Hello,

We run the workshop of a university robotics laboratory. Our students need a six-wheeled robot with a manipulator arm, to fetch and place objects on our indoor floors and outdoor test ground. We will build it ourselves: one now, and at most one a year.

It must pass a door 1.1 m wide and weigh less than 200 kg. We want at least 0.4 m/s, turns on the spot, and ramps of 10 degrees in any direction, with the arm working there too. It has to put its front wheels up on a 150 mm kerb, and must not hang by its belly when the kerb's edge comes between two wheels.

The arm carries 5 kg, as far as 1.7 m from its base and 45 degrees to either side. It picks objects off the floor just ahead of the front wheels and sets them on a shelf 1.4 m up with the hand level. Objects are up to 200 mm across, and some lie flat while others stand.

Power is 24 V from on board, for 1.5 hours of mixed work. Use is in dry weather, with dust and grit. Gravel of 8 mm and up must stay out of the body that holds the batteries and electronics.

A button on the robot must stop everything, and so must a lost radio link. After a stop it may start again only when somebody means it to. The arm must hold its load with the power off.

Our shop prints plastics, mills, welds, turns, saws and folds. Firms nearby cast, mould rubber, cut sheet and plate, cut gears, heat treat, coat and make circuit boards. Standard parts come from catalogues.

Please send us a design we can build and repair ourselves.

Regards,
The laboratory workshop

---

I start with weight, because it loads everything else. My budget is 152 kg, but a generous sum over the pieces gives 174 kg. I size for 174 kg plus the 5 kg load, about 1,760 N.

**Turning, and getting over an edge**

Steered wheels would make turning easy. But a 406 x 116 mm wheel turned 45 degrees reaches 185 mm inboard of its middle, and I need that room for something else. So it skids. With the weight shared evenly and a friction of 0.8, the four end wheels resist with 4 x 293 N x 0.445 m x 0.8 = 417 N m. Over a track of 824 mm that is 506 N a side. The drives give (76 + 38) N m / 0.203 m = 562 N a side at rated torque. A 10 degree ramp needs only 306 N in all.

A passive rocker suspension follows the ground but cannot hold a wheel in the air. I put each front wheel on a powered arm that swings 30 degrees each way about the middle axle. At 445 mm the wheel rises 445 x sin 30 = 222 mm, enough for the kerb. A 3,000 N actuator works each arm on a lever that never falls below 113 mm, which gives about 340 N m.

The big tyres leave a 39 mm gap, and a kerb's edge there would meet the side plates. The inboard room therefore takes four driven 220 mm filler wheels, whose treads stand 7 mm above the floor. A 100 rpm motor drives the filler axle through 12 and 26 teeth, and that axle drives the big wheel through 14 and 26. The big wheel turns at 24.9 rpm, or 0.53 m/s, and the filler's rim speed agrees within 1 percent.

One motor a side could drive all three big wheels, but it would need half as much torque again as the rear one has, and a chain would have to pass the lifting pivot. Each front arm carries its own 150 W motor instead. On each side a 300 W motor drives the rear and middle wheels.

The wheel chains have fixed centres, so a hardened rib on a slotted slide presses on each upper run. The motor slides to tighten its own chain.

**An arm that stays light**

Links of 972 and 635 mm, with the hand beyond, put the load 1.93 m from the shoulder when the elbow is open to 140 degrees. There the shoulder carries 50 N x 1.93 + 59 N x 1.65 + 69 N x 1.19 + 118 N x 0.45 = 329 N m for load, hand, forearm and boom. A gear motor on the pin would be heavy: the one I use for slewing weighs 7 kg and gives 20 N m. Two linear actuators of about 1.5 kg each give 2 x 1,500 N x 0.137 m = 411 N m at their shortest lever. The elbow needs 120 N m and has 2 x 1,000 N x 0.088 m = 176 N m. All four hold by their screws and brakes.

The boom has three chords of 25 x 25 x 1.5 mm tube. At the actuators' tabs it bends with about 185 N m. The two lower rails could carry that alone at about 90 MPa, against 235 MPa for the steel. The struts stand square to the rails with no diagonals. That leaves a clear channel for cables, but the tubes then carry shear by bending, so I must measure the tip's sag.

For slewing, the arm at full reach on a 10 degree cross slope asks 339 N m x sin 10 = 59 N m. The motor's 20 N m through 20 and 100 teeth gives 90 N m after losses. The crossed roller bearing sees about 2 x 339 / 0.085 = 8 kN, against a static rating of 29.5 kN. Pins stop the turret just past 50 degrees, before the actuators can meet the side walls.

The wrist rolls 90 degrees each way, so the fingers suit flat and standing objects. The gripper's own motor, about 2.4 kg some 125 mm off the axis, takes 3 N m of its 8.5 N m. The rest holds a 50 N load whose centre lies 110 mm off the axis. The gripper's worm motor gives 35 x 18/14 x 0.95 = 43 N m, which is 43 / 0.289 / 2 = 74 N at each pair of tips. With rubber at a friction of 0.7 that holds 104 N.

**Welded frames, turned seats**

For one robot I want no dies, and no welded chassis on a milling machine. Tubes are sawn, plates laser-cut, covers folded from aluminium sheet. Welding pulls a frame out of true, so the wheel bearings sit in turned housings that go into clearance holes and are held by flanges. In each pair of axle bearings one locates the axle and the other has 0.5 mm of spare depth, so tolerances cannot preload them. The slew bearing's deck plate is faced loose and bolted on.

The axles are 20 mm 42CrMo4. A skid turn sizes them: an end wheel takes 293 N x 0.8 = 234 N sideways at the ground, 203 mm below the axle, and 293 N upward at 28 mm from the start of the keyseats. Together that is 56 N m on about 495 mm³, or 113 MPa in bending before shocks. If the middle wheels carry nothing, 440 N on each end wheel makes it 84 N m and 169 MPa. The keyseats' notch comes on top, so the axles' fatigue strength must be worked out before release.

The box sits at the rear as a counterweight. Its two 10.5 kg batteries hang 705 mm behind the middle axle. It is a frame of 20 mm tube with riveted 1.5 mm sheet. Folded walls close it round the turret, and the lid comes off with four screws.

The batteries' tray has end lips of only 60 mm, as deeper ones are hard to fold between its tall sides. By themselves they would leave 107 mm of the batteries' ends bare, and 20 mm would stay open above the tray's sides and front end. So two folded sheets, riveted between the deck beams, cover the ends and the front gap. A strip on the outside of each beam closes the gap above it, up to a 2.5 mm vent for the batteries' gas.

**Power, stopping and cables**

Motors, actuators, drivers, chains, wheels and bearings are bought. The contactor's coil is fed through the stop button, a radio watchdog relay and a relay that only the start button sets. When the supply drops, the brakes close. Leads leave the box through gripping sleeves. Those that cross the shoulder or the wrist's roll hang in loops: the boom's feed has 320 mm between clamps that get at most 265 mm apart.

Assembly runs from the welded and coated frames to housings, front arms, drives and wheels, then electrics, turret, boom, forearm and the bench-built wrist. The walls and lid close the box last. For service, the driver case's cover lifts off and the housings unscrew from outside, the middle pair once the front arms are off.

**What I can promise**

- Door: met, 940 mm over the tyres.
- Mass: met by either sum, 152 or 174 kg; to be weighed.
- Speed: met, 0.53 m/s.
- Turning on the spot: to be tested. Rated torque covers it with even wheel loads, but if the middle wheels carry nothing it can take 759 N a side, which only the drives' peak of 936 N gives. How long the motors bear that peak is still to be calculated.
- Ramps: met for the drives, 1,124 N against 306 N, and for the slewing arm. I estimate that it tips at 32 degrees on all its wheels. The arm at full reach, 50 degrees aside, shifts the centre of mass 339 x sin 50 / 1,760 = 0.148 m toward wheels 0.412 m out. To tip at 10 degrees it would have to lie 0.264 / tan 10 = 1.5 m up, far above the chassis.
- Kerb: the 222 mm lift meets it. The climb and the passage over the edge are to be tested.
- Load and reach: met, 5 kg at 1.93 m and 50 degrees to either side, standing on all wheels.
- Floor and shelf: met. With the hand straight down the tips touch about 50 mm ahead of the front tyres, and with the boom at 45 to 65 degrees the level hand rides 1.4 to 1.59 m up, which leaves room for the object under it.
- Objects: met, the fingers open to 251 mm.
- Running time: to be tested. Lead batteries of 35 Ah give perhaps 23 Ah when emptied in 1.5 hours, or 15 A on average, while all wheels at rated torque draw 45 A, so steady hard driving will fall short. I have yet to work out the average for mixed work; above 15 A it needs larger batteries.
- Gravel: to be checked with a gauge. The electronics' box is laid out to stop a 6 mm ball. Round the batteries below it the widest gaps are at the tray's corners, where side walls 186 mm long stand between end sheets 200 mm apart: (200 - 186) / 2 = 7 mm.
- Dust and grit: not shown. The wheel and slew bearings are sealed, but the chains lie open until step 1 is done, and the slew gear's wear needs a trial in grit.
- Stop, restart and holding: provided in the circuit and the brakes; to be tested before first use.

The design has some weak spots, of which I accept only the wrist's. With both front arms up, 5 kg at full reach would leave the centre of mass only some 14 to 22 mm behind the middle axle. The computer must then keep the tool within 750 mm ahead of that axle and the speed under 0.25 m/s. I don't trust it alone with that, so safety from tipping is missed until step 2 below is done. The wrist has no pitch joint, so boom and elbow set the hand's slope. Guarding is missed too: all eleven chains run open, the gripper's among them, as does the wrist's belt, and people must keep clear of them until step 1 is done.

**What is to be done next**

Neither step is in the model that follows yet, and both hold up its release.

1. Cover every chain and the wrist's belt with a fixed guard of folded sheet, at the cost of some weight, and check its clearance to the tyres and front arms. Its shape round the axles and tensioners has to be worked out.
2. Fit an interlock that works without the computer and stops every movement except lowering the front arms when both are up and the tool is too far out, the rover too fast or the ground too steep. Its limits have to be worked out, for a 10 degree ramp too, and tried with the rover tethered.

design.py (build123d, millimetres) builds the pieces and their assembly, and ends with product, the parts list, where each made piece names the folder of its shop programs. Its other words: bodies: what moves as one, the first standing still; joins: how the copies of a body hold; joints: a tree, each at 0 in the pose drawn; loops: pins that close a linkage; couples: gears, screws, belts and cables; rolls: how it runs on the floor; cables: drawn only; order: each copy with the way it comes from, and how far; show: about six seconds of the product at work; along: threaded on before the wire is fixed; yearly: how many are made in a year; spec: the ratings, loads, sizes and flows of such a product; drives: what moves each axis; tools: tool points with their payload. Part 1 of 6:

FILE: design.py
"""Six-wheeled laboratory rover: two lifting front arms, and a truss arm with slew, shoulder, elbow, wrist roll and gripper.

x points forward, z up; the origin lies on the floor under the middle axle. Side -1 is the right one, +1 the left.
"""
import math
from collections import namedtuple

from build123d import *


RIGHT, LEFT, FRONT, REAR = -1, 1, 1, -1
SIDES = {RIGHT: "right", LEFT: "left"}
X, Y, Z = Vector(1, 0, 0), Vector(0, 1, 0), Vector(0, 0, 1)
UP = (Align.CENTER, Align.CENTER, Align.MIN)
DOWN = (Align.CENTER, Align.CENTER, Align.MAX)


def sin(degrees):
    return math.sin(math.radians(degrees))


def cos(degrees):
    return math.cos(math.radians(degrees))


def tan(degrees):
    return math.tan(math.radians(degrees))


def polar(radius, degrees, centre=(0, 0)):
    return centre[0] + radius * cos(degrees), centre[1] + radius * sin(degrees)


def heading(a, b):
    return math.degrees(math.atan2(b[1] - a[1], b[0] - a[0]))


def row(count, pitch, centre=0):
    return [centre + (k - (count - 1) / 2) * pitch for k in range(count)]


# ---- Stock and standards
Section = namedtuple("Section", "w h wall r")
TRUSS_TUBE = Section(25, 25, 1.5, 2)
STRUT_TUBE = Section(20, 10, 1.5, 2)
DECK_TUBE = TRUSS_TUBE
BOX_TUBE = Section(20, 20, 1, 1.5)
LID_TUBE = Section(15, 15, 1.5, 2)
POST_TUBE = Section(25, 40, 3, 4)
TUBE, HALF = TRUSS_TUBE.w, TRUSS_TUBE.w / 2
PLATE, MIDDLE_PLATE, SHEET, LINER, LEAD_IN = 5, 8, 1.5, 1, 0.5
PITCH = {3: 0.5, 4: 0.7, 5: 0.8, 6: 1, 8: 1.25, 10: 1.5}  # ISO 261 coarse
CORE = {3: 2.5, 4: 3.3, 5: 4.2, 6: 5, 8: 6.8}
CLEAR = {3: 3.4, 4: 4.5, 5: 5.5, 6: 6.6, 8: 9, 10: 11}  # ISO 273 medium
SUNK_HEAD = 2.24  # ISO 10642 head, in diameters
KEYWAY, KEY_FIT = {5: (3, 2.3), 6: (3.5, 2.8)}, -0.02  # DIN 6885: depth in the shaft and in the hub; P9 in the shaft
WIDE_WASHER_D, WIDE_WASHER = 18, 1.6  # ISO 7093 M6
SMALL_RIVET_HOLE, POST_RIVET_HOLE, BIG_RIVET_HOLE, RIVET_NUT_HOLE, TAPPING_PILOT, GROMMET_HOLE = 3.3, 4.1, 4.9, 7.1, 3.3, 25
Bearing = namedtuple("Bearing", "bore outside width ring")
B6204, B6902 = Bearing(20, 47, 14, 28.6), Bearing(15, 28, 7, 19.2)
Chain = namedtuple("Chain", "pitch roller inner over pin pin_length height tooth")
C08B = Chain(12.7, 8.51, 7.75, 11.3, 4.45, 17, 11.8, 7.2)  # ISO 606
C06B = Chain(9.525, 6.35, 5.72, 8.53, 3.28, 13.5, 8.2, 5.3)  # ISO 606


def pitch_radius(chain, teeth):
    return chain.pitch / 2 / sin(180 / teeth)


def chain_centres(chain, links, small, large):
    """The distance between two sprockets at which a chain of so many links is taut."""
    centres = chain.pitch * (links - (small + large) / 2) / 2
    for _ in range(20):
        lean = math.asin((pitch_radius(chain, small) - pitch_radius(chain, large)) / centres)
        centres = chain.pitch * (links - small * (0.5 + lean / math.pi) - large * (0.5 - lean / math.pi)) / 2 / math.cos(lean)
    return centres


# ---- Pose
ARM_LIFT = {RIGHT: 0, LEFT: 9}
BOOM_ANGLE, ELBOW_ANGLE = 30.7, 74  # above level; included between boom and forearm

# ---- Wheels. Stations (_Y) count outward from the middle of the rover.
TYRE_D, TYRE_W, CASING_D, LUGS, LUG_W, LUG_SWEEP = 406, 116, 382, 18, 14, 50
RIM_D, BEAD_D, RIM_W, RIM_WALL, RIM_DISC = 244, 203.2, 96, 2.5, 4  # 8 inch bead seat
WHEEL_PITCH, WHEEL_Y, AXLE_Z = 445, 412, TYRE_D / 2
BOLT_CIRCLE, WHEEL_BOLTS, PILOT_D = 101.6, 4, 60  # 4 on 4 inch
HUB_D, HUB_BOSS_D, HUB_FLANGE, HUB_LENGTH, HUB_PILOT, HUB_WINDOW_D = 126, 34, 5, 40, 5, 25
HUB_NOSE_D, HUB_NOSE, HUB_RECESS_D = 40, 10, 31
FILLER_D, FILLER_W, FILLER_BEAD_D, FILLER_HUB = 220, 65, 100, 75  # tyre 2.50-4
SMALL_TEETH, LARGE_TEETH, SPROCKET_LENGTH, SPROCKET_HUB_D, SPROCKET_HOLES = 14, 26, 28, 40, 10
WHEEL_HUB_D, WHEEL_BOSS = 36, 12  # the hub of a wheel's sprocket stands out on both sides, to take long keys
ROW_PITCH, DOUBLE_LENGTH = 20, 32  # one sprocket on the rear filler's axle drives two chains
MOTOR_TEETH, MOTOR_HUB_D, MOTOR_LINKS, MOTOR_ANGLE = 12, 35, 34, 38  # drives a large sprocket on the filler's axle
WHEEL_LINKS, FILLER_KEY_ANGLE = 58, 90
WHEEL_AT, FILLER_AT = (WHEEL_PITCH, AXLE_Z), (WHEEL_PITCH / 2, 117)  # leaves the wheel's chain 3 to spare, which its tensioner takes up
WHEEL_CENTRES, CHAIN_ANGLE = math.dist(FILLER_AT, WHEEL_AT), heading(FILLER_AT, WHEEL_AT)
MOTOR_CENTRES = chain_centres(C08B, MOTOR_LINKS, LARGE_TEETH, MOTOR_TEETH)
MOTOR_AT = polar(MOTOR_CENTRES, MOTOR_ANGLE, FILLER_AT)

# ---- Axles and their housings
AXLE_D, AXLE_BAR_D, SEAT_FIT, SLIP_FIT, END_PLAY = 20, 25, 0.01, -0.02, 0.5
HOUSING_FIT, LIGHT_FIT, SLIDING_FIT, SEAT_PLAY = -0.02, -0.01, 0.02, 0.5  # N7, K7 and H7 for outer rings
AXLE_WAIST_D, AXLE_COLLAR = 20.5, 8
RING, END_WASHER, END_THREAD = 2, 3, 16
KEY, SHORT_KEY, DOUBLE_KEY, LONG_KEY, WHEEL_KEY = 6, 25, 28, 32, 36
FRAME_Y = 170  # inner face of the side frames
PLATE_Y = FRAME_Y + TUBE
ROW_Y = 126  # inner face of the sprockets in the outer row
INNER_ROW_Y = ROW_Y - ROW_PITCH
HOUSING_Y, HOUSING_END_Y = ROW_Y + SPROCKET_LENGTH + RING, 380
HUB_Y = HOUSING_END_Y + RING
HOUSING_D, HOUSING_BORE, WAIST_D, STOUT_WAIST_D, WAIST_Y, HOLE_PLAY = 55, 42, 46, 48, (215, 355), 0.3
CARTRIDGE_D, CARTRIDGE_FLANGE_D, CARTRIDGE_FLANGE, CARTRIDGE_CIRCLE, CARTRIDGE_END_Y = 54, 84, 7, 70, 213
CARTRIDGE_HOLES = [polar(CARTRIDGE_CIRCLE / 2, 90 * k) for k in range(4)]
REAR_CARTRIDGE_Y = INNER_ROW_Y + DOUBLE_LENGTH + RING  # its inner bearing stands close beside the two chains
HOUSING_HOLES = [polar(CARTRIDGE_CIRCLE / 2, 22.5 + 45 * k) for k in range(8)]  # a wheel's housing has the cartridge's flange
MIDDLE_FLANGE_D, MIDDLE_FLANGE, MIDDLE_BOSS_R, MIDDLE_HOLES = 88, 8, 47, [polar(37.5, 60 * k) for k in range(6)]
FILLER_Y = CARTRIDGE_END_Y + RING + SPROCKET_LENGTH
COLLAR_D, COLLAR_END_Y, JOURNAL_FIT = 62, 186, -0.25  # the bushes close by 0.06 as they are pressed in, and the anodised journal grows by 0.05
SLEEVE_D, SLEEVE_LENGTH, BUSH_D, BUSH_LENGTH, BUSH_FLANGE, BUSH_FIT = 68, 90, 60, 20, 3, 0.08
THRUST_Y, THRUST_WASHER, NIPPLE_ANGLE = COLLAR_END_Y + 2 * BUSH_FLANGE + SLEEVE_LENGTH, 3, 120  # DIN 988 55 x 68 x 3
CLIP_Y, CLIP_GROOVE_D, CLIP_GROOVE, CLIP = THRUST_Y + THRUST_WASHER + 0.1, 52, 2.15, 2  # DIN 471 55 x 2
WHEEL_MOTOR_CIRCLE, WHEEL_MOTOR_PILOT_D, MOTOR_SLIDE = 90, 40, (-2, 5)  # the motor slides to tension its chain
WHEEL_MOTOR_HOLES = [polar(WHEEL_MOTOR_CIRCLE / 2, MOTOR_ANGLE + angle) for angle in (0, -100, 100)]  # a key reaches them past the chain

# ---- Chain tensioners: an oval shoe on a slotted slide presses on the middle of each upper run
TENSIONER_AT, TENSIONER_TILT, TENSIONER_W, TENSIONER_SCREWS = (305, 201), 27, 15, row(2, 26)
TENSIONER_H, TENSIONER_R, TENSIONER_END_R, TENSIONER_RIB, TENSIONER_WALL, TENSIONER_FLOOR = 48, 80, 15, 3, 5, 4  # the rib runs between the chain's plates
RIB_HALF, RIB_NECK, RIB_TOP = 36, 18, 8  # a hardened rib behind the shoe
SLIDE, SLIDE_TRAVEL, SLIDE_BOLTS_X = 8, (-10, 22), row(2, 26, 291)  # down for a worn chain, until half a link can come out
MIDDLE_BOLTS_X = [WHEEL_PITCH - x for x in SLIDE_BOLTS_X]

# ---- Side frames: a front arm, and turned about, the rear half of the chassis
RAIL_Z, FRAME_START_X, FRAME_END_X, MID_POST_X, END_POST_Z = 255.5, 50, 520, 355, 135
BOTTOM_RAIL, LOWER_RAIL = ((266, 88), (FRAME_END_X - TUBE, 150)), ((FRAME_START_X + TUBE, 160), (180, 104))
PIVOT_POST_Z, PIVOT_POST_MITRE = 152, 30  # its foot is mitred, so that a lowered arm swings clear of the middle plate
PLATE_TOP_Z, PLATE_END_X, DIP_Z, DIPS_X = 264, FRAME_END_X - 6, 250, [(178, 268), (314, 400)]  # the top edge dips along the rail on either side of the bolts
PLATE_BELLY = [(FRAME_START_X + 6, 158), (186, 72), (250, 68), (296, 92), (PLATE_END_X, 151)]
PLATE_WINDOWS = [[(82, 238), (82, 174), (168, 127), (180, 158), (240, 176), (240, 216), (262, 238)], [(372, 134), (372, 238), (398, 238), (398, 180), (432, 151)]]
SPARE_HOLES_X, SPARE_HOLE = (249, 385, 500), 5  # through both walls of the top rail
LUG_AT, LUG_R, LUG_FOOT_X, PIVOT_R = (70, 362), 16, 140, 43
ANCHOR_AT = (560, LUG_AT[1])  # behind the middle axle
LIFT_RANGE = 30
GUSSET_ANGLES, GUSSET_LENGTH, GUSSET_HEIGHT = (35, -28), 56, 44  # round the pivot sleeve
CROSS_TUBES = [(-MID_POST_X, RAIL_Z), (HALF - FRAME_END_X, RAIL_Z), (HALF - FRAME_END_X, END_POST_Z + HALF + 2)]
UPPER_TIE_AT, LOWER_TIE_AT = (-114, RAIL_Z), (0, 124.5)

# ---- Deck and box
DECK_Z, DECK_FRONT_X, DECK_Y = 434, -110, FRAME_Y - MIDDLE_PLATE  # top, front end and outer face of the deck beams
TENSIONER_SPACER, LONG_SPACER, LONG_SPACER_D = FRAME_Y - ROW_Y - C08B.tooth - SLIDE, DECK_Y - INNER_ROW_Y - C08B.tooth - SLIDE, 20
BOX_REAR_X, BOX_FRONT_X, BOX_Y, BOX_TOP_Z = -830.5, -77, 383.5, 674  # outside of the tube frame
BOX, BOX_LENGTH, BOX_MID_X = BOX_TUBE.w, BOX_FRONT_X - BOX_REAR_X, (BOX_REAR_X + BOX_FRONT_X) / 2
BOX_MID_Z, FLOOR_Z, WALL_HEIGHT = (DECK_Z + BOX_TOP_Z) / 2, DECK_Z + BOX, BOX_TOP_Z - DECK_Z
WALL_RIVETS, CORNER_RIVETS, WALL_ROWS = row(7, 108), row(3, 65), row(2, WALL_HEIGHT - BOX)
FLOOR_RIVETS, LID_SCREWS = row(3, 200), row(2, 350)
CORNER_LEG, CORNER_WALL = 30, 2
FLOOR_BEAM_X, HATCH_X, HATCH_Y, HATCH_LAP = -575, -590, 172, 8
LID_REAR_X, LID_FRONT_X, LID_Y, RECESS_X, RECESS_Y = -820, -220, 381, -435, 177
LID, LID_LENGTH, LID_MID_X = LID_TUBE.w, LID_FRONT_X - LID_REAR_X, (LID_REAR_X + LID_FRONT_X) / 2
LID_Z, RIB_X, FINGER_HOLE_X = BOX_TOP_Z + LID, -637, -515
WELL_Y, WELL_FLANGE, WELL_RIVET, WELL_TOP_Z = 205, 22, 13, LID_Z - 1  # walls under the lid's edge close the box toward the turret
WELL_ROWS, WELL_SIDE_RIVETS, WELL_BACK_RIVETS = row(2, 130, 110), row(2, 130), row(3, 170)
CAP_Y, CAP_Z, CAP_RIVETS = (WELL_Y + WELL_FLANGE + 0.5, BOX_Y - BOX - 1), 631, row(2, 90)  # between the floor's wings and the lid
ANTENNA_AT, ANTENNA_H, ANTENNA_STUD = (-350, 280), 100, 16  # on the lid's left wing
TRIM_TOP, TRIM_SIDE, EDGING, NUT_RELIEF = 25, 12, 30, 10.5
LID_SIDE_RIVETS, LID_CROSS_RIVETS = row(10, 60), row(9, 80)
EDGING_RIVETS = [(RECESS_X - EDGING / 2, y) for y in row(4, 100)] + [(x, s * (RECESS_Y + EDGING / 2)) for x in row(3, 80, -315) for s in SIDES] + [(LID_FRONT_X - EDGING / 2, s * 300) for s in SIDES]
SWITCH_HOLE, SWITCH_Z, SWITCHES_Y = 22.3, 590, {"Charge socket": -220, "Isolator": -150, "Stop button": 150, "Start button": 220}  # on the rear wall

# ---- Batteries and electronics
BATTERY, BATTERY_X = (195, 132, 165), -705  # BCI group U1
POLE, POLE_D, POLE_CABLE_D, BOOT_NECK_D, BOOT_H = 12, 16, 10, 16, 28
BATTERY_POLES = [(-60, y, BATTERY[2] + POLE) for y in row(2, 66)]
TRAY_SHEET, TRAY_LIP, TRAY_RIVETS, BEND_R, BEND_K = 2, 60, row(3, 70), 2, 0.38
PAD_D, PAD, PAD_SQUEEZE = 20, 3, 0.5  # rubber pads under the strap and beside the batteries
TRAY_Z = DECK_Z - PAD + PAD_SQUEEZE - BATTERY[2] - TRAY_SHEET
TRAY_LENGTH, TRAY_W = BATTERY[0] + 2 * TRAY_SHEET + 1, 2 * (DECK_Y - DECK_TUBE.w)
TRAY_END_LEG, TRAY_END_RIVET, TRAY_END_H = 24, 14, DECK_Z - TRAY_Z - TRAY_LIP + 12  # sheets that hang between the deck beams and lap over the tray's lips
TRAY_END_RIVETS = row(2, TRAY_LENGTH + 2 * TRAY_END_RIVET)
GAP_STRIP_X, GAP_STRIP_Z = (BOX_REAR_X + BOX + 2 - BATTERY_X, FLOOR_BEAM_X - BOX / 2 - 2 - BATTERY_X), (-23, BOX - 1)  # from the batteries' middle and the deck beams' top
STRAP_W, STRAP_T, STRAP_X = 25, 3, BATTERY_X + 35
Module = namedtuple("Module", "length width height x y turn", defaults=(0, 0, 0))  # held by an ear at each end
DRIVE_DRIVER, DRIVE_DRIVERS_X = Module(100, 56, 30, -538, -290, 90), (-45, 75)  # one in the box, two in the case
MODULES = {"Main fuse": Module(70, 30, 30, -758, -300), "Contactor": Module(70, 50, 75, -648, -300), "Fuse block": Module(130, 70, 35, -530, -60, 90), "Charge fuse": Module(50, 24, 22, -790, -228, 90),
           "Control fuse": Module(50, 24, 22, -640, -215), "Converter": Module(75, 75, 32, -530, 75, 90), "Computer": Module(160, 110, 45, -400, 286), "Radio": Module(90, 60, 25, -400, -280), "Dual driver": DRIVE_DRIVER}
FLOOR_PORTS = [(-715, side * 205) for side in SIDES]
Port = namedtuple("Port", "y grip hole")
PORTS_X = -474  # leads leave through the floor behind the turret's well
PORTS = {"case bus": Port(-125, "Lead cord grip", 10), "case feed": Port(-100, "Feed cord grip", 20), "boom feed": Port(-62, "Case cord grip", 16), "slew feed": Port(-30, "Lead cord grip", 10), "slew bus": Port(100, "Lead cord grip", 10)}
EAR, EAR_T = 14, 3
BOARD, BOARD_AT, BOARD_HOLES, STANDOFF = (130, 70, 1.6), (-681, 275), [(x, y) for x in row(2, 120) for y in row(2, 60)], 10
BOARD_PLUGS = [(x, -26) for x in row(6, 19)]  # supply, stop button, watchdog, start button, contactor, status; no two are of one series and pin count
CASE_REAR_X, CASE_LENGTH, CASE_W, CASE_Z, CASE_H, CASE_LIP = UPPER_TIE_AT[0] + HALF, 252, 160, 200, 140, 18
CASE_BOLTS_Y, CASE_SCREWS_Y, CASE_PORT_Z, CASE_PORT_Y, CORD_GRIP_HOLE = row(2, 90), row(2, 110), 305, 16, 16
FRONT_CABLE_D, REAR_CABLE_D, BUNDLE_D, PAIR_D, TIE_FOOT = 9, 14, 20, 10, 6  # a tie's foot: from the tube to its cables
CASE_FEED_D, BOOM_FEED_D, LEAD_D, CLAMP_Z, CLAMP_X = 11, 9, 5, 13, 11.5  # a clamp: its cable's height, and from its hole to its tie
CASE_INLET_Z = UPPER_TIE_AT[1] + HALF + TIE_FOOT + BUNDLE_D / 2
CRUSH_D, CRUSH_HOLE = 12, 12.2  # sleeves that take a bolt's load through a tube to its far wall
TIE_SLEEVE = TUBE - TRUSS_TUBE.wall
CASE_SPACER = CASE_Z - LOWER_TIE_AT[1] - HALF + TIE_SLEEVE

# ---- Slew
SLEW_X, DECK_TIES, DECK_PLATE_W, DECK_BORE, DECK_BOLTS_Y = -240, row(2, 180), 140, 80, row(3, 55)
SLEW_RANGE = 50  # the pins stop it at 50.6; with the boom low, the shoulder's actuators would meet the ends of the side walls at 53
MODULE, SLEW_TEETH, PINION_TEETH, BACKLASH = 2, 100, 20, 0.12
SLEW_GEAR_Z, SLEW_GEAR_W, SLEW_GEAR_BORE, SLEW_SEAT, CABLE_BORE = DECK_Z + PLATE, 15, 92, 2, 44
SLEW_BORE, SLEW_D, SLEW_W, SLEW_TRACK_D, SLEW_INNER_CIRCLE, SLEW_OUTER_CIRCLE = 55, 120, 15, 85, 65, 105  # crossed roller bearing 55 x 120 x 15
SLEW_INNER_HOLES, SLEW_OUTER_HOLES = [[polar(d / 2, 22.5 + 45 * k) for k in range(8)] for d in (SLEW_INNER_CIRCLE, SLEW_OUTER_CIRCLE)]
SLEW_RING_Z = SLEW_GEAR_Z + SLEW_GEAR_W - SLEW_SEAT
SLEW_SPACER_D, SLEW_SPACER, SLEW_PILOT = 78, 5.5, 4
TURRET_REGISTER_D, TURRET_SEAT_D, TURRET_SEAT = 52, 80, 0.5  # centres the turret, and with it the pinion, on the bearing
TURRET_Z, TURRET_PLATE = SLEW_RING_Z + SLEW_W + SLEW_SPACER - TURRET_SEAT, 10
TURRET_TOP_Z = TURRET_Z + TURRET_PLATE
STOP_D, STOP_HOLE, STOP_RADIUS, STOP_ANGLE, STOP_LENGTH, STOP_DEPTH = 10, 9.97, 78, SLEW_RANGE + 8, 24, 10
GEAR_WINDOW_D, GEAR_WINDOW_PITCH = 24, 24  # they lighten the gear and let grit fall through; the pitch in degrees
SLEW_MOTOR_ANGLE = -41 * 360 / SLEW_TEETH
SLEW_MOTOR_AT = polar(MODULE * (SLEW_TEETH + PINION_TEETH) / 2, SLEW_MOTOR_ANGLE)
SLEW_MOTOR_HOLES, SLEW_MOTOR_PILOT_D, SLEW_SHAFT_D = [polar(32.5, 45 + 90 * k) for k in range(4)], 50, 14
PINION_W, PINION_HUB_D, PINION_HUB, PINION_Z = 15, 30, 14, SLEW_GEAR_Z + 1.5
GUARD_HALF, GUARD_NOSE, GUARD_SLOT = 45, 24, 30  # from the pinion's axis; the nose ends 3 short of the gear's teeth
STAND_AT, STAND_TOP_Z, SLEW_DRIVER, SLEW_DRIVER_Z, MOTOR_TIE_Z = (-38, -72), 800, Module(110, 38, 22), 725, 745

# ---- Shoulder and elbow: one size of pin, sleeve, bush and sensor
SHOULDER_AT, POST_LEAN, POST_OVER, POST_CLAMP = (-206, 690), 10, 24, 125
INNER_Y, RAIL_Y = 37, 66.5  # middles of the turret posts and forearm rails; of the boom rails and actuators
PIN_D, PIN_FIT, PIN_HEAD_D, PIN_HEAD, PIN_TAIL = 16, -0.04, 24, 4, 2
PIN_SLEEVE_D, SLEEVE_HOLE, PIN_SLEEVE_Y, PIN_BUSH = 20, 20.25, 50.5, (22, 16, 28, 3)  # bush: outside, length, flange diameter and thickness
EYE_R, EYE_LENGTH, EYE_T, SENSOR_HOLES = 18, 54, TUBE, [(26, v) for v in row(2, 16)]
EYE_HOLLOW = 19  # leaves a thin rim to weld to the tube
TAB_R, TAB_HOLE, EYE_W, EYE_SLOT = 11, 10.2, 20, 6.1
LINK_PIN_D, LINK_PIN_FIT, LINK_HEAD_D, LINK_HEAD, LINK_GROOVE_D, LINK_GROOVE, LINK_TAIL = 10, -0.05, 15, 3, 8, 1.05, 3  # groove for DIN 6799 8
Actuator = namedtuple("Actuator", "closed stroke offset can_d case_end can_end case_w")  # pin to pin; motor beside the tube
SHOULDER_ACTUATOR, ELBOW_ACTUATOR, LIFT_ACTUATOR = Actuator(500, 250, 48, 66, 88, 208, 72), Actuator(504, 230, 70, 84, 80, 212, 72), Actuator(530, 175, 48, 66, 88, 220, 72)
# The elbow's stroke ends just past its range, at 49.3 and 141 degrees, so its actuators cannot press the drivers of forearm and boom together.
# So does the lift's, so that its actuator cannot drive a front arm into the chassis.
ROD_D, COVER_D, CASE_START, FORK_LENGTH, COVER_TIE = 20, 33, 22, 80, 340
SHOULDER_FOOT_AT, SHOULDER_TAB_AT, ELBOW_FOOT_AT = (-110, 515), (608, -31), (325, 47)  # on the turret; along and above the boom's rails
SADDLE, SHOULDER_SADDLE, ELBOW_SADDLE = 4, (-13, 44), (-13, 22)  # under the tabs on the boom: where each starts and ends, from its pin

# ---- Boom
BOOM_LENGTH, BOOM_RANGE = 972, (0, 65)
STRUTS_U, CHORD_HEIGHT, CHORD_SLOPE, CHORD_OVER = (66, 290, 611, 880), 152, 6, 12
BOOM_DRIVER, BOOM_DRIVER_U, BOOM_DRIVER_HOLES = (162, 100, 58), 719, row(2, 98)
JUNCTION, JUNCTIONS_U = Module(92, 24, 26), (82, 552)  # along the top chord
CHORD_CLAMP_U, CHORD_TIES_U = 16, row(2, 30, 175)

# ---- Forearm
FOREARM_LENGTH, LEVER, LEVER_W, ELBOW_RANGE = 635, 160, 31, (50, 140)
CHORD_W, FOREARM_STRUTS, CROSS_HEAD_Y, CHORD_START = 56, (85, 290, 495), 78, -182
GRIP_CLAMP_S, FOREARM_TIES_S = 435, (515, 595)  # on the chord; the gripper's lead leaves the forearm at the clamp
WRIST_DRIVER, WRIST_DRIVERS_S, WRIST_DRIVER_HOLES = (105, 90, 66), (192, 402), row(2, 121)

# ---- Wrist. Stations (_T) count from the forearm's flange toward the fingers.
WRIST_W, FLANGE_D, FLANGE_BORE, ROLL_RANGE = 22, 172, 34, 90
WRIST_D, WRIST_LENGTH, WRIST_THREAD, WRIST_HOLES = 90, 77, 15, [polar(36, 60 + 120 * k) for k in range(3)]
WRIST_CELL_D, WRIST_CELLS = 14, [polar(34.5, angle) for k in range(3) for angle in row(3, 30, 120 * k)]  # lighten the housing between its screws
WRIST_PLATE, WRIST_PLATE_R, WRIST_TAIL_R = 8, 48, 27
BELT_PITCH, BELT_W, BELT_TEETH, MOTOR_PULLEY_TEETH, ROLL_PULLEY_TEETH = 5, 10, 78, 16, 48  # AT5
ROLL_CENTRES, ROLL_MOTOR_D, ROLL_MOTOR_HOLES, ROLL_MOTOR_PILOT_D = 112.1, 36, [polar(14, 45 + 90 * k) for k in range(4)], 20
MOTOR_PLATE, BELT_SLIDE, SMALL_WASHER = 3, (-2, 4), 1  # the motor's plate slides in to take the belt, and out to tension it
BELT_SCREWS = [(30, y) for y in row(2, 20)]  # from the motor's axis, inside the belt's loop
WRIST_FLOAT, ROLL_STOP, ROLL_STOP_D, ROLL_LUG_W, ROLL_LUG_R, ROLL_STOP_ANGLE = 1, 8, 32, 16, 25.5, ROLL_RANGE + 2
LOWER_BEARING_T = WRIST_LENGTH - WRIST_FLOAT - B6204.width
PULLEY_T, PULLEY_LENGTH, ROLL_FLANGE_D, ROLL_FLANGE, SPIGOT_D, SPIGOT = WRIST_LENGTH - WRIST_FLOAT + RING + ROLL_STOP, 22, 58, 8, 16, 4
BELT_T, MOTOR_PULLEY_T, MOTOR_PULLEY_LENGTH = 98, 91, 23
SPACER_D, HAND_HOLES = 27, [polar(22, 45 + 90 * k) for k in range(4)]
HAND_T = PULLEY_T + PULLEY_LENGTH + ROLL_FLANGE

# ---- Gripper
HAND_W, HAND_H, HAND_Y, PALM, CHEEK, CHEEK_LIP_D, CHEEK_SCREWS = 116, 76, 38, 18, 10, 24, row(3, 40)
HAND_FLOAT = 1  # behind the bearings in the near cheek
FINGER_TEETH, FINGER_GEAR_W, FINGER_HUB_D, SHAFT_T = 25, 16, 28, HAND_T + 50
SHAFT_X, FINGER_SHAFT_D, FINGER_KEY, FINGER_KEY_LENGTH = MODULE * FINGER_TEETH / 2, 15, 5, 70
FINGER, FINGER_Y, FINGER_ROOT_R, FINGER_KNEE, FINGER_TIP, FINGER_WIDTHS = 8, 28, 17, 195, (282, -62), (20, 13, 8)
FINGER_ANGLE, FINGER_PAD, FINGER_PAD_LENGTH = 26, 1.5, 50  # a black rubber cap is shrunk on to each tip
GRIP_RANGE, FINGER_BLOCK, FINGER_BLOCK_HOLES, FINGER_ROD_D, FINGER_ROD_X, FINGER_THREAD = (-17.4, 8), (35, 20), row(2, 18, 60), 10, 130, 10
GRIP_TEETH, GRIP_MOTOR_TEETH, GRIP_LINKS, GRIP_CHAIN_ANGLE, GRIP_SPROCKET_LENGTH, GRIP_SPROCKET_HUB_D = 18, 14, 44, -55.8, 22, 27
GRIP_CENTRES = chain_centres(C06B, GRIP_LINKS, GRIP_TEETH, GRIP_MOTOR_TEETH) - 0.2  # slack enough to close the chain
GRIP_MOTOR_AT = polar(GRIP_CENTRES, GRIP_CHAIN_ANGLE, (SHAFT_X, SHAFT_T))
GRIP_MOTOR_HOLES = [polar(34, 140 - 90 * k) for k in range(4)]


# ================================================================ Features that many pieces share
def at(origin, z=Z, x=None):
    return Plane(origin=origin, z_dir=z, x_dir=x).location


def drill_at(places, d, depth):
    """Holes that enter at each place and run against its z."""
    with BuildPart() as holes:
        with Locations(*places):
            Cylinder(d / 2, depth, align=DOWN)
    return holes.part


def blind_at(places, d, depth):
    """Blind holes that end in the drill's point."""
    point = d / 2 / tan(59)
    with BuildPart() as holes:
        with Locations(*places):
            Cylinder(d / 2, depth, align=DOWN)
            with Locations((0, 0, -depth)):
                Cone(0, d / 2, point, align=DOWN)
    return holes.part


def tap_at(places, d, depth):
    """Blind threads, drilled three pitches deeper."""
    return blind_at(places, CORE[d], depth + 3 * PITCH[d]) + drill_at(places, d, depth)


def sink_at(places, d, depth):
    """Clearance holes for countersunk screws."""
    head = SUNK_HEAD * d
    with BuildPart() as holes:
        with Locations(*places):
            Cylinder(CLEAR[d] / 2, depth, align=DOWN)
            Cone(CLEAR[d] / 2, head / 2, (head - CLEAR[d]) / 2, align=DOWN)
    return holes.part


def keyseats(d, width, keys):
    """Keyseats on the +x side of a shaft along z; keys: (middle, length)."""
    with BuildPart() as seats:
        with BuildSketch(Plane.YZ.offset(d / 2 - KEYWAY[width][0])):
            for middle, length in keys:
                with Locations((0, middle)):
                    SlotOverall(length, width + KEY_FIT, rotation=90)
        extrude(amount=width)
    return seats.part


def keyed_bore(d, width, depth=None, twin=False):
    """A bore with its keyway on +x; twin: and a second one opposite."""
    reach = d / 2 + (depth or KEYWAY[width][1])
    with BuildSketch() as bore:
        Circle(d / 2)
        Rectangle(reach * (1 + twin), width, align=(Align.CENTER if twin else Align.MIN, Align.CENTER))
    return bore.sketch


def broken(section, *corners, size=LEAD_IN):
    """A half section with the listed corners chamfered."""
    points = []
    for k, point in enumerate(section):
        if k in corners:
            here = Vector(*point)
            points += [tuple(here + (Vector(*section[(k + step) % len(section)]) - here).normalized() * size)[:2] for step in (-1, 1)]
        else:
            points.append(point)
    return points


def turned(section):
    """A half section (radius, z) revolved about z."""
    with BuildPart() as part:
        with BuildSketch(Plane.XZ):
            with BuildLine():
                Polyline(*section, close=True)
            make_face()
        revolve(axis=Axis.Z)
    return part.part


def ring_section(bore, outside, length):
    return broken([(bore / 2, 0), (outside / 2, 0), (outside / 2, length), (bore / 2, length)], 0, 1, 2, 3, size=0.3)


def waist(radius, d, start, end):
    ramp = (radius - d / 2) / tan(30)
    return [(radius, start), (d / 2, start + ramp), (d / 2, end - ramp), (radius, end)]


def outline(points, radius=0):
    """A flat outline with rounded corners."""
    area = sum(a[0] * b[1] - a[1] * b[0] for a, b in zip(points, [*points[1:], points[0]]))
    with BuildSketch() as sketch:
        Polygon(*(points if area > 0 else points[::-1]), align=None)
        if radius:
            fillet(sketch.vertices(), radius)
    return sketch.sketch


def tangent_hull(a, ra, b, rb):
    """Two circles and the straight flanks between them."""
    way, lean = heading(a, b), math.degrees(math.acos((ra - rb) / math.dist(a, b)))
    with BuildSketch() as hull:
        with BuildLine():
            ThreePointArc(polar(ra, way + lean, a), polar(-ra, way, a), polar(ra, way - lean, a))
            Line(polar(ra, way - lean, a), polar(rb, way - lean, b))
            ThreePointArc(polar(rb, way - lean, b), polar(rb, way, b), polar(rb, way + lean, b))
            Line(polar(rb, way + lean, b), polar(ra, way + lean, a))
        make_face()
    return hull.sketch


def circles(centres, d):
    with BuildSketch() as holes:
        with Locations(*centres):
            Circle(d / 2)
    return holes.sketch


def oval(height, r, end_r):
    """Two long arcs of radius r that run into round ends."""
    far = r - height / 2
    angle = math.degrees(math.acos(far / (r - end_r)))
    end = (r - end_r) * sin(angle) + end_r
    x, y = polar(r, 90 - angle, (0, -far))
    with BuildSketch() as sketch:
        with BuildLine():
            for hand in (-1, 1):
                ThreePointArc((-x, hand * y), (0, hand * height / 2), (x, hand * y))
                ThreePointArc((hand * x, y), (hand * end, 0), (hand * x, -y))
        make_face()
    return sketch.sketch


def slots(centres, d, travel, angle=0):
    """Slots that run from each centre by travel (back, forth) along an angle."""
    with BuildSketch() as sketch:
        with Locations(*[polar(sum(travel) / 2, angle, centre) for centre in centres]):
            SlotCenterToCenter(travel[1] - travel[0], d, rotation=angle)
    return sketch.sketch


def gear_teeth(teeth):
    """Involute teeth of 20 degrees, one of them on +x."""
    pitch, base = MODULE * teeth / 2, MODULE * teeth / 2 * cos(20)
    tip, root = pitch + MODULE, pitch - 1.25 * MODULE

    def half_tooth(radius):
        roll = math.acos(min(base / radius, 1))
        return math.degrees((math.pi * MODULE / 2 - BACKLASH) / 2 / pitch + tan(20) - math.radians(20) - math.tan(roll) + roll)

    foot = max(base, root)
    flank = [(r, half_tooth(r)) for r in (foot, (foot + tip) / 2, tip)]
    step = 360 / teeth
    with BuildLine() as tooth:
        for hand in (-1, 1):
            ThreePointArc(*[polar(r, hand * a) for r, a in flank])
            if foot > root:
                Line(polar(root, hand * flank[0][1]), polar(foot, hand * flank[0][1]))
        ThreePointArc(polar(tip, -flank[2][1]), (tip, 0), polar(tip, flank[2][1]))
        ThreePointArc(polar(root, flank[0][1]), polar(root, step / 2), polar(root, step - flank[0][1]))
    with BuildSketch() as sketch:
        make_face([edge.rotate(Axis.Z, k * step) for k in range(teeth) for edge in tooth.edges()])
    return sketch.sketch


Member = namedtuple("Member", "length start end place")


def member(a, b, face_a=None, face_b=None, across=Y):
    """A tube from a to b whose ends lie on planes with these normals: its length, its cuts (mitre, bevel) and its place."""
    a, b = Vector(*a), Vector(*b)
    along = (b - a).normalized()
    plane = Plane(origin=a, x_dir=along, z_dir=along.cross(across))
    cuts = [tuple(math.degrees(math.atan(-face.dot(way) / face.dot(along))) for way in (plane.y_dir, plane.z_dir)) if face else (0, 0) for face in (face_a, face_b)]
    return Member((b - a).length, *cuts, plane.location)


def tube(section, length, start=(0, 0), end=(0, 0)):
    """A sawn tube along x from 0, w wide along y and h high along z."""
    spare = section.w + section.h
    with BuildPart() as part:
        with BuildSketch(Plane.YZ.offset(-spare)):
            RectangleRounded(section.w, section.h, section.r)
            RectangleRounded(section.w - 2 * section.wall, section.h - 2 * section.wall, section.r - section.wall, mode=Mode.SUBTRACT)
        extrude(amount=length + 2 * spare)
        split(bisect_by=Plane(origin=(0, 0, 0), z_dir=(1, -tan(start[0]), -tan(start[1]))), keep=Keep.TOP)
        split(bisect_by=Plane(origin=(length, 0, 0), z_dir=(1, -tan(end[0]), -tan(end[1]))), keep=Keep.BOTTOM)
    return part.part


def wall_holes(section, stations, face, d, through=False):
    """Holes in one face of a tube, or through both walls."""
    size = section.w if abs(face.Y) else section.h
    return drill_at([at(X * x + face * size / 2, face) for x in stations], d, size if through else section.wall + 1)


def angle_bar(w, h, wall, length):
    """A sawn angle along x from 0, with its corner on the axis and its legs along +y and +z."""
    with BuildPart() as part:
        with BuildSketch(Plane.YZ):
            Rectangle(w, wall, align=Align.MIN)
            Rectangle(wall, h, align=Align.MIN)
        extrude(amount=length)
    return part.part


def folded(path, t, plane, width):
    """A strip bent at right angles along a path of outer corners that turns left, drawn on a plane and centred on it."""
    corners = [Vector(*p) for p in path]
    inward = [Z.cross((b - a).normalized()) * t for a, b in zip(corners, corners[1:])]
    inner = [corners[0] + inward[0], *[p + u + v for p, u, v in zip(corners[1:-1], inward, inward[1:])], corners[-1] + inward[-1]]
    with BuildSketch() as section:
        with BuildLine():
            FilletPolyline(*corners, radius=BEND_R + t)
            Line(corners[-1], inner[-1])
            FilletPolyline(*inner[::-1], radius=BEND_R)
            Line(inner[0], corners[0])
        make_face()
    with BuildPart() as strip:
        with BuildSketch(plane.offset(-width / 2)):
            add(section.sketch)
        extrude(amount=width, dir=plane.z_dir)
    return strip.part


# ================================================================ Side frames and chassis
def frame_member(a, b, face_a=None, face_b=None):
    return member((a[0], 0, a[1]), (b[0], 0, b[1]), face_a, face_b)


RAIL_UNDER_Z = RAIL_Z - HALF
TOP_RAIL = frame_member((FRAME_START_X, RAIL_Z), (FRAME_END_X, RAIL_Z))
END_POST = frame_member((FRAME_END_X - HALF, END_POST_Z), (FRAME_END_X - HALF, RAIL_UNDER_Z))
PIVOT_POST = frame_member((FRAME_START_X + HALF, PIVOT_POST_Z), (FRAME_START_X + HALF, RAIL_UNDER_Z), face_a=Vector(sin(PIVOT_POST_MITRE), 0, cos(PIVOT_POST_MITRE)))
BELLY_RAIL = frame_member(*BOTTOM_RAIL, face_b=X)
KNEE_RAIL = frame_member(*LOWER_RAIL, face_a=X)
BELLY_SLOPE = math.degrees(math.atan2(BOTTOM_RAIL[1][1] - BOTTOM_RAIL[0][1], BOTTOM_RAIL[1][0] - BOTTOM_RAIL[0][0]))
MID_POST = frame_member((MID_POST_X, BOTTOM_RAIL[0][1] + (MID_POST_X - BOTTOM_RAIL[0][0]) * tan(BELLY_SLOPE) + HALF / cos(BELLY_SLOPE)), (MID_POST_X, RAIL_UNDER_Z),
                        face_a=Vector(-sin(BELLY_SLOPE), 0, cos(BELLY_SLOPE)))
WELD_GAP = 0.2  # round a tube that is welded into a cut hole


def make_top_rail():
    """Fits either side, so that its spare holes go through both walls."""
    with BuildPart() as rail:
        add(tube(TRUSS_TUBE, TOP_RAIL.length))
        for stations, d in ((SLIDE_BOLTS_X + MIDDLE_BOLTS_X, CLEAR[6]), (SPARE_HOLES_X, SPARE_HOLE)):
            add(wall_holes(TRUSS_TUBE, [x - FRAME_START_X for x in stations], Y, d, through=True), mode=Mode.SUBTRACT)
    return rail.part


def make_end_post():
    return tube(TRUSS_TUBE, *END_POST[:3])


def make_pivot_post():
    return tube(TRUSS_TUBE, *PIVOT_POST[:3])


def make_mid_post():
    return tube(TRUSS_TUBE, *MID_POST[:3])


def make_belly_rail():
    return tube(TRUSS_TUBE, *BELLY_RAIL[:3])


def make_knee_rail():
    return tube(TRUSS_TUBE, *KNEE_RAIL[:3])


def side_plate(shape, holes):
    """The web of a side frame: it carries the wheel's housing, the filler's cartridge and the motor."""
    with BuildPart() as plate:
        with BuildSketch():
            add(shape)
            add(holes, mode=Mode.SUBTRACT)
            add([outline(window, 6) for window in PLATE_WINDOWS], mode=Mode.SUBTRACT)
            add([outline([(a, DIP_Z), (b, DIP_Z), (b, 2 * PLATE_TOP_Z), (a, 2 * PLATE_TOP_Z)], 10) for a, b in DIPS_X], mode=Mode.SUBTRACT)
            with Locations(WHEEL_AT):
                Circle((HOUSING_D + HOLE_PLAY) / 2, mode=Mode.SUBTRACT)
                with Locations(*HOUSING_HOLES):
                    Circle(5 / 2, mode=Mode.SUBTRACT)  # tapped M5
            add(circles([(x, RAIL_Z) for x in SLIDE_BOLTS_X], CLEAR[6]), mode=Mode.SUBTRACT)
            with Locations(FILLER_AT):
                Circle((CARTRIDGE_D + HOLE_PLAY) / 2, mode=Mode.SUBTRACT)
                with Locations(*CARTRIDGE_HOLES):
                    Circle(5 / 2, mode=Mode.SUBTRACT)  # tapped M5
            with Locations(MOTOR_AT):  # slots that tension the motor's chain
                add(slots([(0, 0)], WHEEL_MOTOR_PILOT_D + 0.4, MOTOR_SLIDE, MOTOR_ANGLE), mode=Mode.SUBTRACT)
                add(slots(WHEEL_MOTOR_HOLES, CLEAR[6], MOTOR_SLIDE, MOTOR_ANGLE), mode=Mode.SUBTRACT)
        extrude(amount=PLATE)
    return plate.part


def make_arm_plate():
    with BuildSketch() as shape:
        add(outline([polar(PIVOT_R - 4, -110, (0, AXLE_Z)), *PLATE_BELLY, (PLATE_END_X, PLATE_TOP_Z), (LUG_FOOT_X, PLATE_TOP_Z), polar(LUG_R - 2, 30, LUG_AT), (0, AXLE_Z)], 2))
        add(tangent_hull((0, AXLE_Z), PIVOT_R, LUG_AT, LUG_R))
    return side_plate(shape.sketch, circles([(0, AXLE_Z)], SLEEVE_D + WELD_GAP) + circles([LUG_AT], TAB_HOLE))


def make_rear_plate():
    post = [(PLATE_END_X, 215), (ANCHOR_AT[0] + 32, 330), (ANCHOR_AT[0] + 32, DECK_Z), (ANCHOR_AT[0] - 14, DECK_Z), (ANCHOR_AT[0] - 14, 320), (490, PLATE_TOP_Z)]
    return side_plate(outline([*PLATE_BELLY, *post, (PLATE_BELLY[0][0], PLATE_TOP_Z)], 2), circles([ANCHOR_AT], TAB_HOLE) + circles([(x, RAIL_Z) for x in MIDDLE_BOLTS_X], CLEAR[6]))


def make_pivot_gusset():
    """Leads the front wheel's moment from the arm's plate into its sleeve; the inner corner clears their weld."""
    with BuildPart() as gusset:
        with BuildSketch():
            add(outline([(PLATE, 0), (GUSSET_LENGTH, 0), (GUSSET_LENGTH, PLATE), (PLATE, GUSSET_HEIGHT), (0, GUSSET_HEIGHT), (0, PLATE)]))
        extrude(amount=PLATE)
    return gusset.part


def make_middle_plate():
    """Carries the middle axle's housing, and rises to the deck."""
    edge = [(17, 106), (17, 170), (30, 188), (30, 223), (-112, 345), (-112, DECK_Z - 5), (-145, DECK_Z - 5), (-145, 345), (-180, RAIL_Z + HALF), (-180, RAIL_UNDER_Z), (-132, RAIL_UNDER_Z), (-132, 239), (-81, 239), (-81, 155), (-17, 106)]
    with BuildPart() as plate:
        with BuildSketch():
            add(outline(edge, 2))
            with Locations((0, AXLE_Z)):
                Circle(MIDDLE_BOSS_R)
                Circle((HOUSING_D + HOLE_PLAY) / 2, mode=Mode.SUBTRACT)
                with Locations(*MIDDLE_HOLES):
                    Circle(6 / 2, mode=Mode.SUBTRACT)  # tapped M6
            add(outline([(-160, 278), (-62, 278), (-130, 338)], 6), mode=Mode.SUBTRACT)
            add(circles([(-x, RAIL_Z) for x in MIDDLE_BOLTS_X], CLEAR[6]), mode=Mode.SUBTRACT)
        extrude(amount=MIDDLE_PLATE)
    return plate.part


def make_cross_tube():
    return tube(TRUSS_TUBE, 2 * FRAME_Y)


def make_case_tie():
    with BuildPart() as tie:
        add(tube(TRUSS_TUBE, 2 * DECK_Y))
        for face, d in ((Z, CRUSH_HOLE), (-Z, CLEAR[6])):
            add(wall_holes(TRUSS_TUBE, [DECK_Y + y for y in CASE_BOLTS_Y], face, d), mode=Mode.SUBTRACT)
    return tie.part


def make_deck_beam():
    with BuildPart() as beam:
        add(tube(DECK_TUBE, DECK_FRONT_X - BOX_REAR_X))
        add(wall_holes(DECK_TUBE, [BATTERY_X + x - BOX_REAR_X for x in TRAY_RIVETS + TRAY_END_RIVETS], -Y, BIG_RIVET_HOLE, through=True), mode=Mode.SUBTRACT)  # fits either side
        for face, d in ((Z, CRUSH_HOLE), (-Z, CLEAR[6])):
            add(wall_holes(DECK_TUBE, [STRAP_X - BOX_REAR_X], face, d), mode=Mode.SUBTRACT)
    return beam.part


def make_deck_tie():
    with BuildPart() as tie:
        add(tube(DECK_TUBE, TRAY_W))
        for face, d in ((Z, CRUSH_HOLE), (-Z, CLEAR[6])):
            add(wall_holes(DECK_TUBE, [TRAY_W / 2 + y for y in DECK_BOLTS_Y], face, d), mode=Mode.SUBTRACT)
    return tie.part


DECK_BOLTS = [(x, y) for x in DECK_TIES for y in DECK_BOLTS_Y]


def make_deck_plate():
    """Bolted to the ties, so that no weld bends the face that carries the slew's bearing."""
    with BuildPart() as plate:
        with BuildSketch():
            RectangleRounded(2 * DECK_TIES[1] + DECK_TUBE.w, DECK_PLATE_W, 6)
            Circle(DECK_BORE / 2, mode=Mode.SUBTRACT)
            add(circles(SLEW_OUTER_HOLES, 5), mode=Mode.SUBTRACT)  # tapped M5
        extrude(amount=PLATE)
        add(sink_at([Pos(x, y, PLATE) for x, y in DECK_BOLTS], 6, PLATE), mode=Mode.SUBTRACT)
    return plate.part


def make_outrigger():
    return tube(BOX_TUBE, BOX_Y - DECK_Y)


# ================================================================ Axles, housings and hubs
# An axle's outer bearing locates it. The inner one is a light fit in a deeper seat: it goes in until its inner ring meets the axle's shoulder,
# and stays clear of the housing's, so that no tolerance preloads the pair. Every housing is finished on the lathe and screwed into its welded frame.
Seat = namedtuple("Seat", "d depth")
FIXED_SEAT, FREE_SEAT = Seat(B6204.outside + HOUSING_FIT, B6204.width), Seat(B6204.outside + LIGHT_FIT, B6204.width + SEAT_PLAY)


def housing_bore(length, low=FREE_SEAT, high=FIXED_SEAT):
    return [(high.d / 2, length), (high.d / 2, length - high.depth), (HOUSING_BORE / 2, length - high.depth), (HOUSING_BORE / 2, low.depth), (low.d / 2, low.depth), (low.d / 2, 0)]


FLANGE_Y = PLATE_Y + PLATE


def flanged(section, start, flange_y, flange, holes, d):
    """A turned housing that starts at a station, with the holes in its flange."""
    with BuildPart() as housing:
        add(turned(section))
        add(drill_at([Pos(x, y, flange_y + flange - start) for x, y in holes], CLEAR[d], flange), mode=Mode.SUBTRACT)
    return housing.part


def axle_housing_section():
    r, rim, top = HOUSING_D / 2, CARTRIDGE_FLANGE_D / 2, FLANGE_Y + CARTRIDGE_FLANGE
    outside = [(r, HOUSING_Y), (r, FLANGE_Y), (rim, FLANGE_Y), (rim, top), (r, top), *waist(r, STOUT_WAIST_D, *WAIST_Y), (r, HOUSING_END_Y)]
    return broken([(radius, y - HOUSING_Y) for radius, y in outside] + housing_bore(HOUSING_END_Y - HOUSING_Y), 0, 2, 3, 9, 10, 15)


def make_axle_housing():
    return flanged(axle_housing_section(), HOUSING_Y, FLANGE_Y, CARTRIDGE_FLANGE, HOUSING_HOLES, 5)

MIDDLE_HOUSING_Y = HOUSING_Y - ROW_PITCH


def middle_housing_section():
    """Its outside is the hard anodised journal on which the front arm swings in grease, relieved between the bushes."""
    r, rim, top, journal, groove = HOUSING_D / 2, MIDDLE_FLANGE_D / 2, FRAME_Y + MIDDLE_FLANGE, (HOUSING_D + JOURNAL_FIT) / 2, CLIP_GROOVE_D / 2
    land = BUSH_FLANGE + BUSH_LENGTH + 1
    outside = [(r, MIDDLE_HOUSING_Y), (r, FRAME_Y), (rim, FRAME_Y), (rim, top), (COLLAR_D / 2, top), (COLLAR_D / 2, COLLAR_END_Y), (journal, COLLAR_END_Y),
               *waist(journal, STOUT_WAIST_D, COLLAR_END_Y + land, THRUST_Y - land),
               (journal, CLIP_Y), (groove, CLIP_Y), (groove, CLIP_Y + CLIP_GROOVE), (journal, CLIP_Y + CLIP_GROOVE), *waist(journal, WAIST_D, CLIP_Y + 10, WAIST_Y[1]), (journal, HOUSING_END_Y)]
    return broken([(radius, y - MIDDLE_HOUSING_Y) for radius, y in outside] + housing_bore(HOUSING_END_Y - MIDDLE_HOUSING_Y), 0, 2, 3, 19, 20, 25)


def make_middle_housing():
    return flanged(middle_housing_section(), MIDDLE_HOUSING_Y, FRAME_Y, MIDDLE_FLANGE, MIDDLE_HOLES, 6)


def cartridge_section(start):
    r, flange, length = CARTRIDGE_D / 2, FLANGE_Y - start, CARTRIDGE_END_Y - start
    outside = [(r, 0), (r, flange), (CARTRIDGE_FLANGE_D / 2, flange), (CARTRIDGE_FLANGE_D / 2, flange + CARTRIDGE_FLANGE), (r, flange + CARTRIDGE_FLANGE), (r, length)]
    return broken(outside + housing_bore(length), 0, 2, 3, 5, 6, 11)


def make_filler_cartridge():
    return flanged(cartridge_section(HOUSING_Y), HOUSING_Y, FLANGE_Y, CARTRIDGE_FLANGE, CARTRIDGE_HOLES, 5)


def make_rear_cartridge():
    return flanged(cartridge_section(REAR_CARTRIDGE_Y), REAR_CARTRIDGE_Y, FLANGE_Y, CARTRIDGE_FLANGE, CARTRIDGE_HOLES, 5)


# Stations of its ends and of its bearings' far faces; (middle, length) of its keys, and the angles at which they lie.
# A big wheel's hub and sprocket each sit on two keys, which count as one and a half: 68 MPa at 76 N m, 101 at 114.
Axle = namedtuple("Axle", "start inner outer end keys turns", defaults=((0,),))
FILLER_KEYS = [(FILLER_Y - SPROCKET_LENGTH / 2, SHORT_KEY), (FILLER_Y + FILLER_HUB / 2, LONG_KEY)]


def wheel_axle(row_y):
    keys = [(row_y + (SPROCKET_LENGTH - WHEEL_BOSS) / 2, WHEEL_KEY), (HUB_Y + HUB_LENGTH / 2, WHEEL_KEY)]
    return Axle(row_y - WHEEL_BOSS, row_y + SPROCKET_LENGTH + RING, HOUSING_END_Y, HUB_Y + HUB_LENGTH, keys, (0, 180))


WHEEL_AXLE, MIDDLE_AXLE = wheel_axle(ROW_Y), wheel_axle(INNER_ROW_Y)
FRONT_FILLER_AXLE = Axle(ROW_Y, HOUSING_Y, CARTRIDGE_END_Y, FILLER_Y + FILLER_HUB, [(ROW_Y + SPROCKET_LENGTH / 2, SHORT_KEY), *FILLER_KEYS])
REAR_FILLER_AXLE = Axle(INNER_ROW_Y, REAR_CARTRIDGE_Y, CARTRIDGE_END_Y, FILLER_Y + FILLER_HUB, [(INNER_ROW_Y + DOUBLE_LENGTH / 2, DOUBLE_KEY), *FILLER_KEYS])


def axle_section(axle):
    """z counts from the station of its inner end."""
    slip, seat, bar = (AXLE_D + SLIP_FIT) / 2, (AXLE_D + SEAT_FIT) / 2, AXLE_BAR_D / 2
    first, last, a, b = axle.start + END_PLAY, axle.end - END_PLAY, axle.inner + B6204.width, axle.outer - B6204.width
    between = waist(bar, AXLE_WAIST_D, a + AXLE_COLLAR, b - AXLE_COLLAR) if axle.outer == HOUSING_END_Y else []
    steps = [(0, first), (slip, first), (slip, axle.inner), (seat, axle.inner), (seat, a), (bar, a), *between, (bar, b), (seat, b), (seat, axle.outer), (slip, axle.outer), (slip, last), (0, last)]
    return broken([(r, y - axle.start) for r, y in steps], 1, len(steps) - 2, size=1)


def keyed_axle(axle):
    with BuildPart() as part:
        add(turned(axle_section(axle)))
        for turn in axle.turns:
            add(keyseats(AXLE_D, KEY, [(y - axle.start, length) for y, length in axle.keys]), rotation=(0, 0, turn), mode=Mode.SUBTRACT)
        add(tap_at([at(Z * END_PLAY, -Z), at(Z * (axle.end - axle.start - END_PLAY))], 8, END_THREAD), mode=Mode.SUBTRACT)
    return part.part


def make_wheel_axle():
    return keyed_axle(WHEEL_AXLE)


def make_middle_axle():
    return keyed_axle(MIDDLE_AXLE)


def make_front_filler_axle():
    return keyed_axle(FRONT_FILLER_AXLE)


def make_rear_filler_axle():
    return keyed_axle(REAR_FILLER_AXLE)


def hub_section():
    bore, pilot, step, top = AXLE_D / 2, PILOT_D / 2 - 0.1, HUB_LENGTH + HUB_PILOT, HUB_LENGTH + HUB_NOSE
    return broken([(bore, 0), (HUB_BOSS_D / 2, 0), (HUB_BOSS_D / 2, HUB_LENGTH - HUB_FLANGE), (HUB_D / 2, HUB_LENGTH - HUB_FLANGE), (HUB_D / 2, HUB_LENGTH), (pilot, HUB_LENGTH), (pilot, step),
                   (HUB_NOSE_D / 2, step), (HUB_NOSE_D / 2, top), (HUB_RECESS_D / 2, top), (HUB_RECESS_D / 2, HUB_LENGTH), (bore, HUB_LENGTH)], 0, 1, 3, 4, 6, 8, 9)


WHEEL_HOLES = [polar(BOLT_CIRCLE / 2, 45 + k * 360 / WHEEL_BOLTS) for k in range(WHEEL_BOLTS)]


def make_hub():
    with BuildPart() as hub:
        add(turned(hub_section()))
        with BuildSketch():
            add(keyed_bore(AXLE_D, KEY, twin=True))
            add(circles(WHEEL_HOLES, CLEAR[10]))
            with PolarLocations((HUB_D + PILOT_D) / 4, WHEEL_BOLTS):
                Circle(HUB_WINDOW_D / 2)
        extrude(amount=HUB_LENGTH, mode=Mode.SUBTRACT)
    return hub.part


def pivot_sleeve_section():
    return ring_section(BUSH_D, SLEEVE_D, SLEEVE_LENGTH)


NIPPLE_SPOT = at((SLEEVE_D / 2, 0, SLEEVE_LENGTH / 2), X)


def make_pivot_sleeve():
    """The space between its bushes is filled with grease, which drives the dirt out at both ends."""
    with BuildPart() as sleeve:
        add(turned(pivot_sleeve_section()))
        add(drill_at([NIPPLE_SPOT], 6, SLEEVE_D / 4), mode=Mode.SUBTRACT)  # tapped M6
    return sleeve.part


def pivot_bush_section():
    r, top = (BUSH_D + BUSH_FIT) / 2, BUSH_FLANGE + BUSH_LENGTH
    return broken([(HOUSING_D / 2, 0), (SLEEVE_D / 2, 0), (SLEEVE_D / 2, BUSH_FLANGE), (r, BUSH_FLANGE), (r, top), (HOUSING_D / 2, top)], 0, 1, 4, 5)


def make_pivot_bush():
    return turned(pivot_bush_section())


def tensioner_outline(inset=0):
    return oval(TENSIONER_H - 2 * inset, TENSIONER_R - inset, TENSIONER_END_R - inset)


def make_tensioner():
    """It lies on the rib, clear of the chain's plates, and carries no load."""
    with BuildPart() as shoe:
        with BuildSketch():
            add(tensioner_outline(TENSIONER_RIB))
            add(circles([(x, 0) for x in TENSIONER_SCREWS], CLEAR[6]), mode=Mode.SUBTRACT)
        extrude(amount=TENSIONER_W - C08B.tooth)
        with BuildSketch(Plane.XY.offset(TENSIONER_FLOOR)):
            add(tensioner_outline(TENSIONER_RIB + TENSIONER_WALL))
        extrude(amount=TENSIONER_W, mode=Mode.SUBTRACT)
    return shoe.part


def make_tensioner_rib():
    """The chain's rollers run on its hardened arc, at 620 MPa under the peak pull, and the plates pass on either side."""
    low = -TENSIONER_H / 2 - 2
    with BuildPart() as rib:
        with BuildSketch() as shape:
            add(tensioner_outline())
            add(outline([(-RIB_HALF, low), (RIB_HALF, low), (RIB_NECK, RIB_TOP), (-RIB_NECK, RIB_TOP)]), mode=Mode.INTERSECT)
            fillet(shape.vertices(), 3)
            add(circles([(x, 0) for x in TENSIONER_SCREWS], CLEAR[6]), mode=Mode.SUBTRACT)
        extrude(amount=C08B.tooth)
    return rib.part


def make_tensioner_slide():
    """Its origin is the shoe's middle, and x points to the large sprocket; it is turned over for the other hand."""
    bolts = [(x - TENSIONER_AT[0], RAIL_Z - TENSIONER_AT[1]) for x in SLIDE_BOLTS_X]
    left, right, top = bolts[0][0] - 9, bolts[1][0] + 9, bolts[0][1] + SLIDE_TRAVEL[1] + 9
    with BuildPart() as slide:
        with BuildSketch():
            add(outline([(left, top), (right, top), (right, 28), (21, 14), (21, 0), (-14, -17), (-24, -12), (left, 22)], 4))
            add(slots(bolts, CLEAR[6], SLIDE_TRAVEL, 90), mode=Mode.SUBTRACT)
            add(circles([polar(x, TENSIONER_TILT) for x in TENSIONER_SCREWS], 6), mode=Mode.SUBTRACT)  # tapped M6
        extrude(amount=SLIDE)
    return slide.part


def make_tensioner_spacer():
    return turned(ring_section(CLEAR[6], TUBE, TENSIONER_SPACER))


def make_long_spacer():
    return turned(ring_section(CLEAR[6], LONG_SPACER_D, LONG_SPACER))


def link_pin_section():
    r, groove, end = (LINK_PIN_D + LINK_PIN_FIT) / 2, -EYE_W - 0.3, -EYE_W - 0.3 - LINK_GROOVE - LINK_TAIL
    return broken([(0, end), (r, end), (r, groove - LINK_GROOVE), (LINK_GROOVE_D / 2, groove - LINK_GROOVE), (LINK_GROOVE_D / 2, groove), (r, groove), (r, 0),
                   (LINK_HEAD_D / 2, 0), (LINK_HEAD_D / 2, LINK_HEAD), (0, LINK_HEAD)], 1, 8)


def make_actuator_pin():
    return turned(link_pin_section())


# ================================================================ Box
POST_HEIGHT, BOX_INNER_W = WALL_HEIGHT - 2 * BOX, 2 * (BOX_Y - BOX)
